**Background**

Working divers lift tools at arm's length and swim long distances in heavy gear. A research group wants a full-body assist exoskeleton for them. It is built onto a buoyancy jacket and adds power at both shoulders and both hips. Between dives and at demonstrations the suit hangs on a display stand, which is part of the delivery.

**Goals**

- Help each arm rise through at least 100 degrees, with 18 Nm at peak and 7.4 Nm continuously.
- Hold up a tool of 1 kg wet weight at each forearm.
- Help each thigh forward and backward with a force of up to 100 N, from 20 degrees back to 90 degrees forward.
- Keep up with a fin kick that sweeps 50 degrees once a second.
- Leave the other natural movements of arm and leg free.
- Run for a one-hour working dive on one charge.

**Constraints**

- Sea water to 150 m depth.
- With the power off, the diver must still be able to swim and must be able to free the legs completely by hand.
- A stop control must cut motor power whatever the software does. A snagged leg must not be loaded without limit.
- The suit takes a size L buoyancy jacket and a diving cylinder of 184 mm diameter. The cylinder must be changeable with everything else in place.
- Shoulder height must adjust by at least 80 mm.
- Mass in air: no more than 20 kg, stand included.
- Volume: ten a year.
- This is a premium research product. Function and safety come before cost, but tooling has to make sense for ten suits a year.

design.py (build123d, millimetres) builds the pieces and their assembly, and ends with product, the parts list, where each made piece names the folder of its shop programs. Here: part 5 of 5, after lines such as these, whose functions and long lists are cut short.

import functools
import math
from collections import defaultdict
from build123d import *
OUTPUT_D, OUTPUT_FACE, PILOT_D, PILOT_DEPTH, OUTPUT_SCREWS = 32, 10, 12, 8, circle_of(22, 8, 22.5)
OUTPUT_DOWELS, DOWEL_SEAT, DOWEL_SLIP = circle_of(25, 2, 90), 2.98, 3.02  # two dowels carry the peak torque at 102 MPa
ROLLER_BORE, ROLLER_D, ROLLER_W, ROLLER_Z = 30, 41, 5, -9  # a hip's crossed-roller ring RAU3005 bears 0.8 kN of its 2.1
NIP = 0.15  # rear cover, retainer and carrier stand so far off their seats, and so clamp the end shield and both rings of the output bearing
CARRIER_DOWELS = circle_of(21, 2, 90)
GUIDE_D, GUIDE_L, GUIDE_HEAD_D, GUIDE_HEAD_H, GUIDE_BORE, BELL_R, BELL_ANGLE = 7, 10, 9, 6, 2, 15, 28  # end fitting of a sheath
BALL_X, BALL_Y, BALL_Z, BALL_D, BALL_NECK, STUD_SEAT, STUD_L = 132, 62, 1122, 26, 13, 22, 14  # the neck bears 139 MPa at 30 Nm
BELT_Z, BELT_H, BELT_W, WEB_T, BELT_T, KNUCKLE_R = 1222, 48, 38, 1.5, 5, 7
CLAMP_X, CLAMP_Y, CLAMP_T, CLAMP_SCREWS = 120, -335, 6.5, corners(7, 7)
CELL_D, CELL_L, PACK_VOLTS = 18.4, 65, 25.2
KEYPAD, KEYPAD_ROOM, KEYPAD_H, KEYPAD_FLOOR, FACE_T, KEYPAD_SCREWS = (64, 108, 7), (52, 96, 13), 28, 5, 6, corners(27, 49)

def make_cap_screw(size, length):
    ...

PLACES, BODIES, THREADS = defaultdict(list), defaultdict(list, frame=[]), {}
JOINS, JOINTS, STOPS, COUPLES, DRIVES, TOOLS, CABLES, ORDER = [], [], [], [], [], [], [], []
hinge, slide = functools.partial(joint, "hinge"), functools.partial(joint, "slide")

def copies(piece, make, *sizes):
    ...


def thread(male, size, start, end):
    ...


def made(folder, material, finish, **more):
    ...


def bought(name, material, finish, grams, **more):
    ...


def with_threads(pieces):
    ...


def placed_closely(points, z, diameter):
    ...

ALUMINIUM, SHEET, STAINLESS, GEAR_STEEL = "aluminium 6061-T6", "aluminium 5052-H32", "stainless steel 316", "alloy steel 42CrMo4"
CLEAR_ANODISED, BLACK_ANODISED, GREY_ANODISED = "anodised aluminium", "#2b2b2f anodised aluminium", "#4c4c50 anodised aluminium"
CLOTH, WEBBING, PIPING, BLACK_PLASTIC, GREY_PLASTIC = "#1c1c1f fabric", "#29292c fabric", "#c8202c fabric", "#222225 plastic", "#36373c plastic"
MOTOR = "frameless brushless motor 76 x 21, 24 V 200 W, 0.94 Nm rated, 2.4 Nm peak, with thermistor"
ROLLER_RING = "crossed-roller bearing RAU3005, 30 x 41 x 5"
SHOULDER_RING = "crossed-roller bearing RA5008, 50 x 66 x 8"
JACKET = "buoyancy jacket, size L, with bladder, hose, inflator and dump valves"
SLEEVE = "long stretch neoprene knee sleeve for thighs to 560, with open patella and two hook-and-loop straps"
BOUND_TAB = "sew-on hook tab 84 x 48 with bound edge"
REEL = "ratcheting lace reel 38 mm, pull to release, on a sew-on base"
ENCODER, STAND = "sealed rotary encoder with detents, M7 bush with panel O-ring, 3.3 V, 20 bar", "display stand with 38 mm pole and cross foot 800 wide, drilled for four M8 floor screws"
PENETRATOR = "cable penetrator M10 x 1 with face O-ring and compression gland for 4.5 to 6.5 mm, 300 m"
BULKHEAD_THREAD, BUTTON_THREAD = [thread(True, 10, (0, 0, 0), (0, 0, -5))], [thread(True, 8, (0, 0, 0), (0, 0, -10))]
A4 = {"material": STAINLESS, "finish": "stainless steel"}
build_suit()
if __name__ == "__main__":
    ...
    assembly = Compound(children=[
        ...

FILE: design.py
        *copies("Screw M4x12", make_cap_screw, 4, 12),  # Screw M4x12
        *copies("Screw M4x16", make_cap_screw, 4, 16),  # Screw M4x16
        *copies("Screw M4x20", make_cap_screw, 4, 20),  # Screw M4x20
        *copies("Screw M5x55", make_cap_screw, 5, 55),  # Screw M5x55
        *copies("Screw M5x65", make_cap_screw, 5, 65),  # Screw M5x65
        *copies("Screw M6x16", make_cap_screw, 6, 16),  # Screw M6x16
        *copies("Screw M6x25", make_cap_screw, 6, 25),  # Screw M6x25
    ])

    product = {
        "name": "Full-body diver assist exoskeleton",
        "yearly": 10,
        "pieces": with_threads({
            "Drive housing": made("drive_housing", ALUMINIUM, CLEAR_ANODISED),
            "Gear cover": made("gear_cover", ALUMINIUM, CLEAR_ANODISED),
            "Shoulder cover": made("shoulder_cover", ALUMINIUM, CLEAR_ANODISED),
            "Bearing hub": made("bearing_hub", "aluminium 7075-T6", "aluminium"),
            "Bearing clamp": made("bearing_clamp", "aluminium 7075-T6", "aluminium"),
            "Rear cover": made("rear_cover", ALUMINIUM, CLEAR_ANODISED),
            "Seal retainer": made("seal_retainer", ALUMINIUM, CLEAR_ANODISED),
            "Seal cap": made("seal_cap", SHEET, CLEAR_ANODISED),
            "End shield": made("end_shield", ALUMINIUM, "aluminium"),
            "Output shaft": made("output_shaft", STAINLESS, "stainless steel"),
            "Carrier": made("carrier", "aluminium 7075-T6", "aluminium"),
            "Carrier ring": made("carrier_ring", STAINLESS, "stainless steel"),
            "Rotor shaft": made("rotor_shaft", GEAR_STEEL, "steel"),
            "Planet": made("planet", GEAR_STEEL, "steel"),
            "Ring gear": made("ring_gear", GEAR_STEEL, "steel"),
            "Encoder rod": made("encoder_rod", "brass C360", "brass"),
            "Driver board": made("driver_board", "FR4", "green plastic"),
            "Stator": bought(MOTOR, "electrical steel", "copper", 190),
            "Rotor": bought(MOTOR, "steel", "nickel", 75),
            "Rotor bearing outer ring": {"bought": "BEARING 6800"},
            "Rotor bearing inner ring": {"bought": "BEARING 6800"},
            "Output bearing outer ring": bought(ROLLER_RING, "bearing steel", "steel", 11),
            "Output bearing inner ring": bought(ROLLER_RING, "bearing steel", "steel", 9),
            "Shoulder bearing outer ring": bought(SHOULDER_RING, "bearing steel", "steel", 47),
            "Shoulder bearing inner ring": bought(SHOULDER_RING, "bearing steel", "steel", 33),
            "Needle bearing": bought("drawn-cup needle bearing HK0606", "bearing steel", "steel", 1.5),
            "Rotor magnet": bought("diametric ring magnet 15 x 8 x 3", "neodymium", "nickel", 2.8),
            "Output magnet": bought("diametric disc magnet 3 x 2", "neodymium", "nickel", 0.1),
            "Bearing spring": bought("wave washer 15.5 x 18.7 x 0.3", "stainless spring steel 301", "stainless steel", 0.2, flexible=True),
            "Grommet": bought("grommet, 6 mm bore, for a 10 mm hole in a 3 mm wall", "rubber EPDM", "black rubber", 0.3),
            "Dowel 6x12": bought("hardened dowel pin ISO 8734, 6 m6 x 12", "bearing steel", "steel", 2.7),
            "Dowel 3x8": bought("hardened dowel pin 3 m6 x 8, 17-4PH H1025", "stainless steel", "stainless steel", 0.4),
            "Dowel 3x10": bought("hardened dowel pin 3 m6 x 10, 17-4PH H1025", "stainless steel", "stainless steel", 0.5),
            "Dowel 3x16": bought("hardened dowel pin 3 m6 x 16, 17-4PH H1025", "stainless steel", "stainless steel", 0.9),
            "Shaft seal": bought("rotary shaft seal 32 x 37 x 3, spring-energised PTFE lip in an FKM body, 50 bar", "rubber FKM", "black rubber", 2),
            "Penetrator": bought(PENETRATOR, STAINLESS, "stainless steel", 11, threads=BULKHEAD_THREAD),
            "Alloy penetrator": bought(f"anodised {PENETRATOR}", "aluminium", BLACK_ANODISED, 4.5, threads=BULKHEAD_THREAD),
            "Spool": made("spool", ALUMINIUM, CLEAR_ANODISED),
            "Spool cover": made("spool_cover", "ASA", "#c9ccd0 plastic"),
            "Rear guide": bought("Bowden end fitting M7 x 0.75 for a 5 mm sheath, with polished bell mouth", STAINLESS, "stainless steel", 5, threads=[thread(True, GUIDE_D, (0, 0, 0), (0, 0, -GUIDE_L))]),
            "Front guide": bought("Bowden step ferrule 9 x 7 for a 5 mm sheath, with polished bell mouth", STAINLESS, "stainless steel", 5),
            "Rope end": bought("swaged rope eye for 1.5 mm wire rope, in shrink sleeve", STAINLESS, "black rubber", 6),
            "Cord link": bought("triangular breakaway link of 1.5 mm wire, opens at 200 N", "stainless spring steel 301", "stainless steel", 0.6),
            "Inner plate": made("inner_plate", SHEET, BLACK_ANODISED),
            "Outer plate": made("outer_plate", SHEET, BLACK_ANODISED),
            "Support plate": made("support_plate", SHEET, BLACK_ANODISED),
            "Left box bracket": made("left_box_bracket", SHEET, BLACK_ANODISED),
            "Right box bracket": made("right_box_bracket", SHEET, BLACK_ANODISED),
            "Cylinder saddle": made("cylinder_saddle", "ASA", BLACK_PLASTIC),
            "Cylinder band": made("cylinder_band", "fabric", WEBBING),
            "Cam buckle": bought("cylinder cam buckle for 50 mm webbing", "PA6", BLACK_PLASTIC, 40),
            "Waist ear": made("waist_ear", ALUMINIUM, BLACK_ANODISED),
            "Left side plate": made("left_side_plate", ALUMINIUM, BLACK_ANODISED),
            "Right side plate": made("right_side_plate", ALUMINIUM, BLACK_ANODISED),
            "Left front plate": made("left_front_plate", "PETG", GREY_PLASTIC),
            "Right front plate": made("right_front_plate", "PETG", GREY_PLASTIC),
            "Sheath clamp": made("sheath_clamp", "PETG", GREY_PLASTIC),
            "Clamp screw": {"bought": "TAPPING 2.9x13", **A4},
            "Side belt": made("side_belt", "fabric", WEBBING),
            "Belt keeper": made("belt_keeper", "fabric", WEBBING),
            "Front belt": made("front_belt", "fabric", WEBBING),
            "Adjusting belt": made("adjusting_belt", "fabric", WEBBING),
            "Belt slider": bought("three-bar slider for 38 mm webbing", "acetal (POM)", BLACK_PLASTIC, 4),
            "Belt buckle": bought("side-release buckle with ladder lock for 38 mm webbing", "acetal (POM)", GREY_PLASTIC, 20),
            "Ball socket": made("ball_socket", ALUMINIUM, BLACK_ANODISED),
            "Ball clamp": made("ball_clamp", ALUMINIUM, BLACK_ANODISED),
            "Ball stud": bought("ball stud 26 mm with hexagon, M12 x 1 x 14, 17-4PH H1025", "stainless steel", "stainless steel", 100,
                                threads=[thread(True, 12, (0, 0, STUD_SEAT), (0, 0, STUD_SEAT + STUD_L))]),
            "Post foot": made("post_foot", ALUMINIUM, BLACK_ANODISED),
            "Post": made("post", ALUMINIUM, BLACK_ANODISED),
            "Post guide": made("post_guide", ALUMINIUM, BLACK_ANODISED),
            "Extension pad": made("extension_pad", ALUMINIUM, BLACK_ANODISED),
            "Clinch nut M6": {"bought": "CLINCH M6", **A4},
            "Pad collar": made("pad_collar", "PETG", GREY_PLASTIC),
            "Lever stop": made("lever_stop", ALUMINIUM, BLACK_ANODISED),
            "Lead clip": bought("P-clip for 6 mm cable", STAINLESS, "stainless steel", 2),
            "Bundle clip": bought("P-clip for a 13 mm bundle", STAINLESS, "stainless steel", 3.5),
            "Lever": made("lever", ALUMINIUM, GREY_ANODISED),
            "Knuckle": made("knuckle", ALUMINIUM, BLACK_ANODISED),
            "Fold bush": bought("flanged polymer bush 6 x 8 x 10, for use under water", "acetal (POM)", GREY_PLASTIC, 0.5),
            "Fold screw": bought("shoulder screw ISO 7379, 6 x 45, M5", STAINLESS, "stainless steel", 14, threads=[thread(True, 5, (0, 0, -45), (0, 0, -54.5))]),
            "Wave washer M6": bought("wave washer 6.4 x 12 x 0.3", "stainless spring steel 301", "stainless steel", 0.2, flexible=True),
            "Swivel shaft": made("swivel_shaft", STAINLESS, "stainless steel"),
            "Journal bush": bought("flanged bush 12 x 14 x 15, PTFE composite on a stainless back, 140 MPa moving", STAINLESS, "stainless steel", 5),
            "Swivel bush": bought("flanged bush 14 x 16 x 12, PTFE composite on a stainless back, 140 MPa moving", STAINLESS, "stainless steel", 5.3),
            "End bush": bought("bush 14 x 16 x 10, PTFE composite on a stainless back, 140 MPa moving", STAINLESS, "stainless steel", 3.4),
            "Wave washer 12": bought("wave washer 12.4 x 18 x 0.3", "stainless spring steel 301", "stainless steel", 0.3, flexible=True),
            "Wave washer 14": bought("wave washer 14.4 x 21 x 0.3", "stainless spring steel 301", "stainless steel", 0.4, flexible=True),
            "Wave washer 17": bought("wave washer 17.1 x 21.5 x 0.3", "stainless spring steel 301", "stainless steel", 0.3, flexible=True),
            "Rail": made("rail", ALUMINIUM, BLACK_ANODISED),
            "Rail stop": made("rail_stop", ALUMINIUM, CLEAR_ANODISED),
            "Index plate": made("index_plate", STAINLESS, "stainless steel"),
            "Arm pivot": made("arm_pivot", STAINLESS, "stainless steel"),
            "Large washer M6": bought("washer ISO 7093 M6", STAINLESS, "stainless steel", 2.8),
            "Arm bar": made("arm_bar", ALUMINIUM, BLACK_ANODISED),
            "Cuff slider": made("cuff_slider", ALUMINIUM, BLACK_ANODISED),
            "Cuff pivot": made("cuff_pivot", STAINLESS, "stainless steel"),
            "Thrust washer": bought("thrust washer 14.2 x 24 x 2", "acetal (POM)", BLACK_PLASTIC, 0.8),
            "Cuff shell": made("cuff_shell", SHEET, BLACK_ANODISED),
            "Cuff stop": {"bought": "STANDOFF M4x8", **A4},
            "Cuff pad": made("cuff_pad", "foam", CLOTH),
            "Cuff strap": made("cuff_strap", "fabric", WEBBING),
            "Cuff buckle": bought("side-release buckle for 25 mm webbing", "acetal (POM)", BLACK_PLASTIC, 10),
            "Long tail": made("long_tail", "fabric", WEBBING),
            "Short tail": made("short_tail", "fabric", WEBBING),
            "Loose tail": made("loose_tail", "fabric", WEBBING),
            "Buckle loop": made("buckle_loop", "fabric", WEBBING),
            "Snap hook": bought("snap hook for 20 mm webbing", "acetal (POM)", BLACK_PLASTIC, 6),
            "Battery box": made("battery_box", ALUMINIUM, BLACK_ANODISED),
            "Control box": made("control_box", ALUMINIUM, BLACK_ANODISED),
            "Box lid": made("box_lid", ALUMINIUM, BLACK_ANODISED),
            "Box seal": bought("O-ring 135 x 2", "rubber NBR", "black rubber", 1.7),
            "Tray": made("tray", SHEET, "aluminium"),
            "Standoff": bought("self-clinching standoff M3 x 5, threaded through", "stainless steel", "stainless steel", 0.25),
            "Spacer": bought("spacer tube 3.2 x 5 x 35", "aluminium", "aluminium", 1.1),
            "Protection board": made("protection_board", "FR4", "green plastic"),
            "Controller board": made("controller_board", "FR4", "green plastic"),
            "Battery pack": bought("lithium-ion pack 7S2P of 18650 cells, 25.2 V 7 Ah, with thermistor and balance lead", "steel", "#2456b0 plastic", 690),
            "Pack pad": bought("self-adhesive foam pad 100 x 44 x 2", "foam", "black rubber", 1),
            "Leak probe": bought("self-adhesive leak probe with sponge tip, two-core lead", "FR4", "white plastic", 0.8),
            "Computer": bought("fanless computer module 5 V 6 W with CAN, in its heat sink case", "aluminium", "aluminium", 150),
            "Converter": bought("DC-DC converter 18-36 V to 5 V 30 W", "aluminium", BLACK_PLASTIC, 60),
            "Contactor": bought("sealed DC contactor 60 A, coil 24 V 2 W", "PBT-GF30", BLACK_PLASTIC, 130),
            "Power switch": bought("bulkhead screw switch M10 x 1, 30 V 5 A, 300 m", "aluminium", "#b02020 anodised aluminium", 14, threads=BULKHEAD_THREAD),
            "Charge socket": bought("two-pin bulkhead charging socket M10 x 1 with blanking plug, 10 A, 300 m", "aluminium", "black rubber", 12, threads=BULKHEAD_THREAD),
            "Test plug": bought("vent and vacuum test plug M10 x 1, 300 m", "aluminium", "#4a78c0 anodised aluminium", 8, threads=BULKHEAD_THREAD),
            "Relief valve": bought("pressure relief valve M10 x 1, opens outward at 0.7 bar, 300 m", "aluminium", BLACK_ANODISED, 9, threads=BULKHEAD_THREAD),
            "Keypad case": made("keypad_case", ALUMINIUM, BLACK_ANODISED),
            "Keypad face": made("keypad_face", ALUMINIUM, BLACK_ANODISED),
            "Keypad seal": bought("O-ring 89 x 1.5", "rubber NBR", "black rubber", 0.6),
            "Keypad board": made("keypad_board", "FR4", "green plastic"),
            "Window": made("window", "PC", "clear"),
            "Display": bought("OLED display module 1.3 inch, 3.3 V", "glass", "#1c1838 plastic", 5),
            "Button": bought("piezo push button M8 with panel O-ring, 24 V 0.2 A, 20 bar", STAINLESS, "stainless steel", 4, threads=BUTTON_THREAD),
            "Stop button": bought("sealed push button M8 with panel O-ring, normally closed contact, 24 V 0.2 A, 20 bar", STAINLESS, "stainless steel", 4, threads=BUTTON_THREAD),
            "Encoder body": bought(ENCODER, STAINLESS, "stainless steel", 5, threads=[thread(True, 7, (0, 0, 0), (0, 0, FACE_T))]),
            "Encoder shaft": bought(ENCODER, STAINLESS, "stainless steel", 1.5),
            "Knob": made("knob", ALUMINIUM, CLEAR_ANODISED),
            "Set screw M3x4": {"bought": "ISO4026 M3x4", **A4},
            "Hose clip": bought("hose clip 26 mm on a bonding base", "PA6", BLACK_PLASTIC, 5),
            "Sensor case": made("sensor_case", ALUMINIUM, CLEAR_ANODISED),
            "Sensor lid": made("sensor_lid", ALUMINIUM, CLEAR_ANODISED),
            "Sensor seal": bought("O-ring 51 x 1.5", "rubber NBR", "black rubber", 0.4),
            "Sensor board": made("sensor_board", "FR4", "green plastic"),
            "Sensor pocket": made("sensor_pocket", "fabric", CLOTH),
            "Thigh strap": made("thigh_strap", "fabric", WEBBING),
            "Hook tab": bought("sew-on hook tab 84 x 38", "fabric", WEBBING, 4),
            "Pull end": made("pull_end", "fabric", WEBBING),
            "Anchor strap": made("anchor_strap", "fabric", WEBBING),
            "Anchor keeper": made("anchor_keeper", "fabric", WEBBING),
            "Strap slider": bought("webbing loop for 25 mm", "acetal (POM)", BLACK_PLASTIC, 1.2),
            "Reel base": bought(REEL, "PA6", BLACK_PLASTIC, 18),
            "Reel dial": bought(REEL, "PA6", GREY_PLASTIC, 9),
            "Sleeve": bought(SLEEVE, "foam", CLOTH, 260),
            "Thigh tab": bought(BOUND_TAB, "fabric", WEBBING, 5),
            "Calf tab": bought(SLEEVE, "fabric", WEBBING, 5),
            "Ankle tab": bought(SLEEVE, "fabric", WEBBING, 5),
            "Thigh binding": bought(BOUND_TAB, "fabric", PIPING, 1),
            "Calf binding": bought(SLEEVE, "fabric", PIPING, 1),
            "Ankle binding": bought(SLEEVE, "fabric", PIPING, 1),
            "Top binding": bought(SLEEVE, "fabric", WEBBING, 1),
            "Knee binding": bought(SLEEVE, "fabric", WEBBING, 1),
            "Knee stay": bought(SLEEVE, "fabric", WEBBING, 1),
            "Shin stay": bought(SLEEVE, "fabric", WEBBING, 1),
            "Jacket": bought(JACKET, "fabric", CLOTH, 2300),
            "Hose": bought(JACKET, "rubber EPDM", "#3a3a3e rubber", 90),
            "Shoulder valve": bought(JACKET, "acetal (POM)", BLACK_PLASTIC, 60),
            "Inflator": bought(JACKET, "acetal (POM)", BLACK_PLASTIC, 90),
            "Waist strap loop": bought(JACKET, "fabric", WEBBING, 5),
            "Dump knob": bought(JACKET, "acetal (POM)", BLACK_PLASTIC, 4),
            "D-ring": bought(JACKET, STAINLESS, "stainless steel", 18),
            "Pocket ring": bought(JACKET, "acetal (POM)", BLACK_PLASTIC, 3),
            "Strap buckle": bought(JACKET, "acetal (POM)", GREY_PLASTIC, 20),
            "Strap piping": bought(JACKET, "fabric", PIPING, 1),
            "Left pocket piping": bought(JACKET, "fabric", PIPING, 2),
            "Right pocket piping": bought(JACKET, "fabric", PIPING, 2),
            "Left panel piping": bought(JACKET, "fabric", PIPING, 1),
            "Right panel piping": bought(JACKET, "fabric", PIPING, 1),
            "Left pocket hem": bought(JACKET, "fabric", WEBBING, 1),
            "Right pocket hem": bought(JACKET, "fabric", WEBBING, 1),
            "Left flap hem": bought(JACKET, "fabric", WEBBING, 1),
            "Right flap hem": bought(JACKET, "fabric", WEBBING, 1),
            "Left armhole binding": bought(JACKET, "fabric", WEBBING, 1),
            "Right armhole binding": bought(JACKET, "fabric", WEBBING, 1),
            "Left inner binding": bought(JACKET, "fabric", WEBBING, 1),
            "Right inner binding": bought(JACKET, "fabric", WEBBING, 1),
            "Left outer binding": bought(JACKET, "fabric", WEBBING, 1),
            "Right outer binding": bought(JACKET, "fabric", WEBBING, 1),
            "Back pad": made("back_pad", "foam", CLOTH),
            "Hose coupling": bought("quick coupling of the low-pressure inflator hose", "brass", "chrome", 45),
            "Pull knob": bought("dump valve pull knob", "acetal (POM)", BLACK_PLASTIC, 4),
            "Stand base": bought(STAND, "steel", "black paint", 2650),
            "Stand pole": bought(STAND, "steel", "black paint", 2250),
            "Stand collar": bought("clamp collar for a 38 mm pole, with star knob", "aluminium", "#1f6f70 paint", 80),
            "Stand knob": bought("clamp collar for a 38 mm pole, with star knob", "PA6", BLACK_PLASTIC, 40),
            "Sling": bought("rope sling 9 mm", "fabric", "#3a55a8 fabric", 25),
            "Sling end": bought("rope sling 9 mm", "fabric", "white fabric", 1),
            "Carabiner": bought("carabiner 8 x 80", STAINLESS, "stainless steel", 75),
            "Button screw M2.5x8": {"bought": "ISO7380 M2.5x8", **A4},
            "Button screw M3x6": {"bought": "ISO7380 M3x6", **A4},
            "Button screw M3x12": {"bought": "ISO7380 M3x12", **A4},
            "Button screw M4x8": {"bought": "ISO7380 M4x8", **A4},
            "Button screw M4x12": {"bought": "ISO7380 M4x12", **A4},
            "Button screw M4x20": {"bought": "ISO7380 M4x20", **A4},
            "Button screw M5x12": {"bought": "ISO7380 M5x12", **A4},
            "Button screw M5x16": {"bought": "ISO7380 M5x16", **A4},
            "Button screw M5x25": {"bought": "ISO7380 M5x25", **A4},
            "Button screw M6x10": {"bought": "ISO7380 M6x10", **A4},
            "Button screw M6x12": {"bought": "ISO7380 M6x12", **A4},
            "Button screw M6x20": {"bought": "ISO7380 M6x20", **A4},
            "Countersunk screw M6x35": {"bought": "ISO10642 M6x35", **A4},
            "Lock nut M3": {"bought": "ISO10511 M3", **A4},
            "Lock nut M4": {"bought": "ISO10511 M4", **A4},
            "Lock nut M5": {"bought": "ISO7040 M5", **A4},
            "Lock nut M6": {"bought": "ISO7040 M6", **A4},
            "O-ring 38x1.5": {"bought": "ORING 38x1.5", "material": "rubber NBR"},
            "O-ring 79x1.5": {"bought": "ORING 79x1.5", "material": "rubber NBR"},
            "Screw M2.5x4": {"bought": "ISO4762 M2.5x4", **A4},
            "Screw M2.5x6": {"bought": "ISO4762 M2.5x6", **A4},
            "Screw M3x8": {"bought": "ISO4762 M3x8", **A4},
            "Screw M3x10": {"bought": "ISO4762 M3x10", **A4},
            "Screw M3x16": {"bought": "ISO4762 M3x16", **A4},
            "Screw M3x25": {"bought": "ISO4762 M3x25", **A4},
            "Screw M3x30": {"bought": "ISO4762 M3x30", **A4},
            "Screw M3x35": {"bought": "ISO4762 M3x35", **A4},
            "Screw M3x40": {"bought": "ISO4762 M3x40", **A4},
            "Screw M4x8": {"bought": "ISO4762 M4x8", **A4},
            "Screw M4x12": {"bought": "ISO4762 M4x12", **A4},
            "Screw M4x16": {"bought": "ISO4762 M4x16", **A4},
            "Screw M4x20": {"bought": "ISO4762 M4x20", **A4},
            "Screw M5x55": {"bought": "ISO4762 M5x55", **A4},
            "Screw M5x65": {"bought": "ISO4762 M5x65", **A4},
            "Screw M6x16": {"bought": "ISO4762 M6x16", **A4},
            "Screw M6x25": {"bought": "ISO4762 M6x25", **A4},
        }),
        # Each carrier ring is reamed through its own carrier, and the two stay a pair
        "tolerances": {
            "Output shaft": {"general": "ISO 2768-mK", "datums": [[PILOT_D / 2 + 1, 0, ROLLER_Z + NIP], [ROLLER_BORE / 2, 0, ROLLER_Z + 2], [*CARRIER_DOWELS[0], ROLLER_Z + 2]],
                             "features": [*placed_closely([(0, 0)], ROLLER_Z + 2, ROLLER_BORE + 0.01), *placed_closely([(0, 0)], ROLLER_Z + 1, PILOT_D),
                                          *placed_closely(CARRIER_DOWELS, ROLLER_Z + 2, DOWEL_SEAT)]},
            "Bearing hub": {"general": "ISO 2768-mK", "datums": [[ROLLER_BORE / 2 + 1, 0, ROLLER_Z + ROLLER_W], [ROLLER_BORE / 2, 0, ROLLER_Z + 2], [*CARRIER_DOWELS[0], ROLLER_Z - 2]],
                            "features": [*placed_closely([(0, 0)], ROLLER_Z + 2, ROLLER_BORE), *placed_closely(CARRIER_DOWELS, ROLLER_Z - 2, DOWEL_SLIP)]},
            "Carrier": {"general": "ISO 2768-mK", "datums": [[PILOT_D / 2 + 1, 0, ROLLER_Z], [PILOT_D / 2, 0, ROLLER_Z + 1], [*CARRIER_DOWELS[0], ROLLER_Z - 2]],
                        "features": [*placed_closely([(0, 0)], ROLLER_Z + 1, PILOT_D - 0.03), *placed_closely(CARRIER_DOWELS, ROLLER_Z - 2, DOWEL_SLIP)]},
            "together": [["Carrier", "Carrier ring"]]},
        "bodies": BODIES,
        "joins": JOINS,
        "joints": JOINTS,
        "stops": STOPS,
        "couples": COUPLES,
        "drives": DRIVES,
        "tools": TOOLS,
        # Rails: 25.2 V, 30 A from the 7S2P pack through the protection board (fuses, cell monitor, cut-off MOSFETs) and two single-core 2.5 mm2 leads;
        #   motor bus 25.2 V, 30 A behind the contactor; 5 V, 6 A from the converter; 3.3 V from a regulator on each board.
        # Motors (200 W; 8.3 A in the phases at rated torque and 21 A at peak, for which a shoulder draws 4.5 A from the bus; a hip draws 4 A; each has a 12 A fuse):
        #   a driver board in each drive, which also reads the rotor and output encoders
        #   and the winding's thermistor; one 6 mm lead a drive carries motor bus and CAN from the control box. No brakes, no fans.
        # Thigh sensors and keypad: 5 V behind a 0.5 A fuse, and CAN, in a ring of 5 mm leads from the control box. Computer: 5 V behind a 2 A fuse.
        # Stop: the keypad's left button is normally closed and feeds a self-holding relay, whose second contact lies in the contactor's coil lead.
        #   A press or a broken core drops both, whatever the software does, and only the start button beside it pulls them in again.
        # On and off: closing the battery box's switch boots the cell monitor; opening it raises the monitor's ALERT pin, which cuts the pack.
        # Charging: 29.4 V, 3 A at the battery box's socket, through a 5 A fuse, a diode that keeps its pins dead, and the charge MOSFETs.
        "cables": CABLES,
        "order": ORDER,
        "show": [
            {"move": {"right shoulder": -65, "left shoulder": 60, "right hip": 40, "left hip": -20}, "seconds": 1.5},
            {"move": {"right hip": -20, "left hip": 65, "right arm": -45, "left arm": 50}, "seconds": 1.5},
            {"move": {"right hip": 65, "left hip": -20, "right arm": 0, "left arm": 0}, "seconds": 1.5},
            {"move": {"right shoulder": 0, "left shoulder": 0, "right hip": 0, "left hip": 0}, "seconds": 1.5},
        ],
        "spec": {"grams": 20000, "volts": PACK_VOLTS, "ip": 68,
                 "loads": [{"joint": "left shoulder", "newton_metres": 18}, {"on": "Left front plate-1", "newtons": 100, "way": [0, 0, -1], "at": [CLAMP_X, CLAMP_Y, BELT_Z]}]},
    }
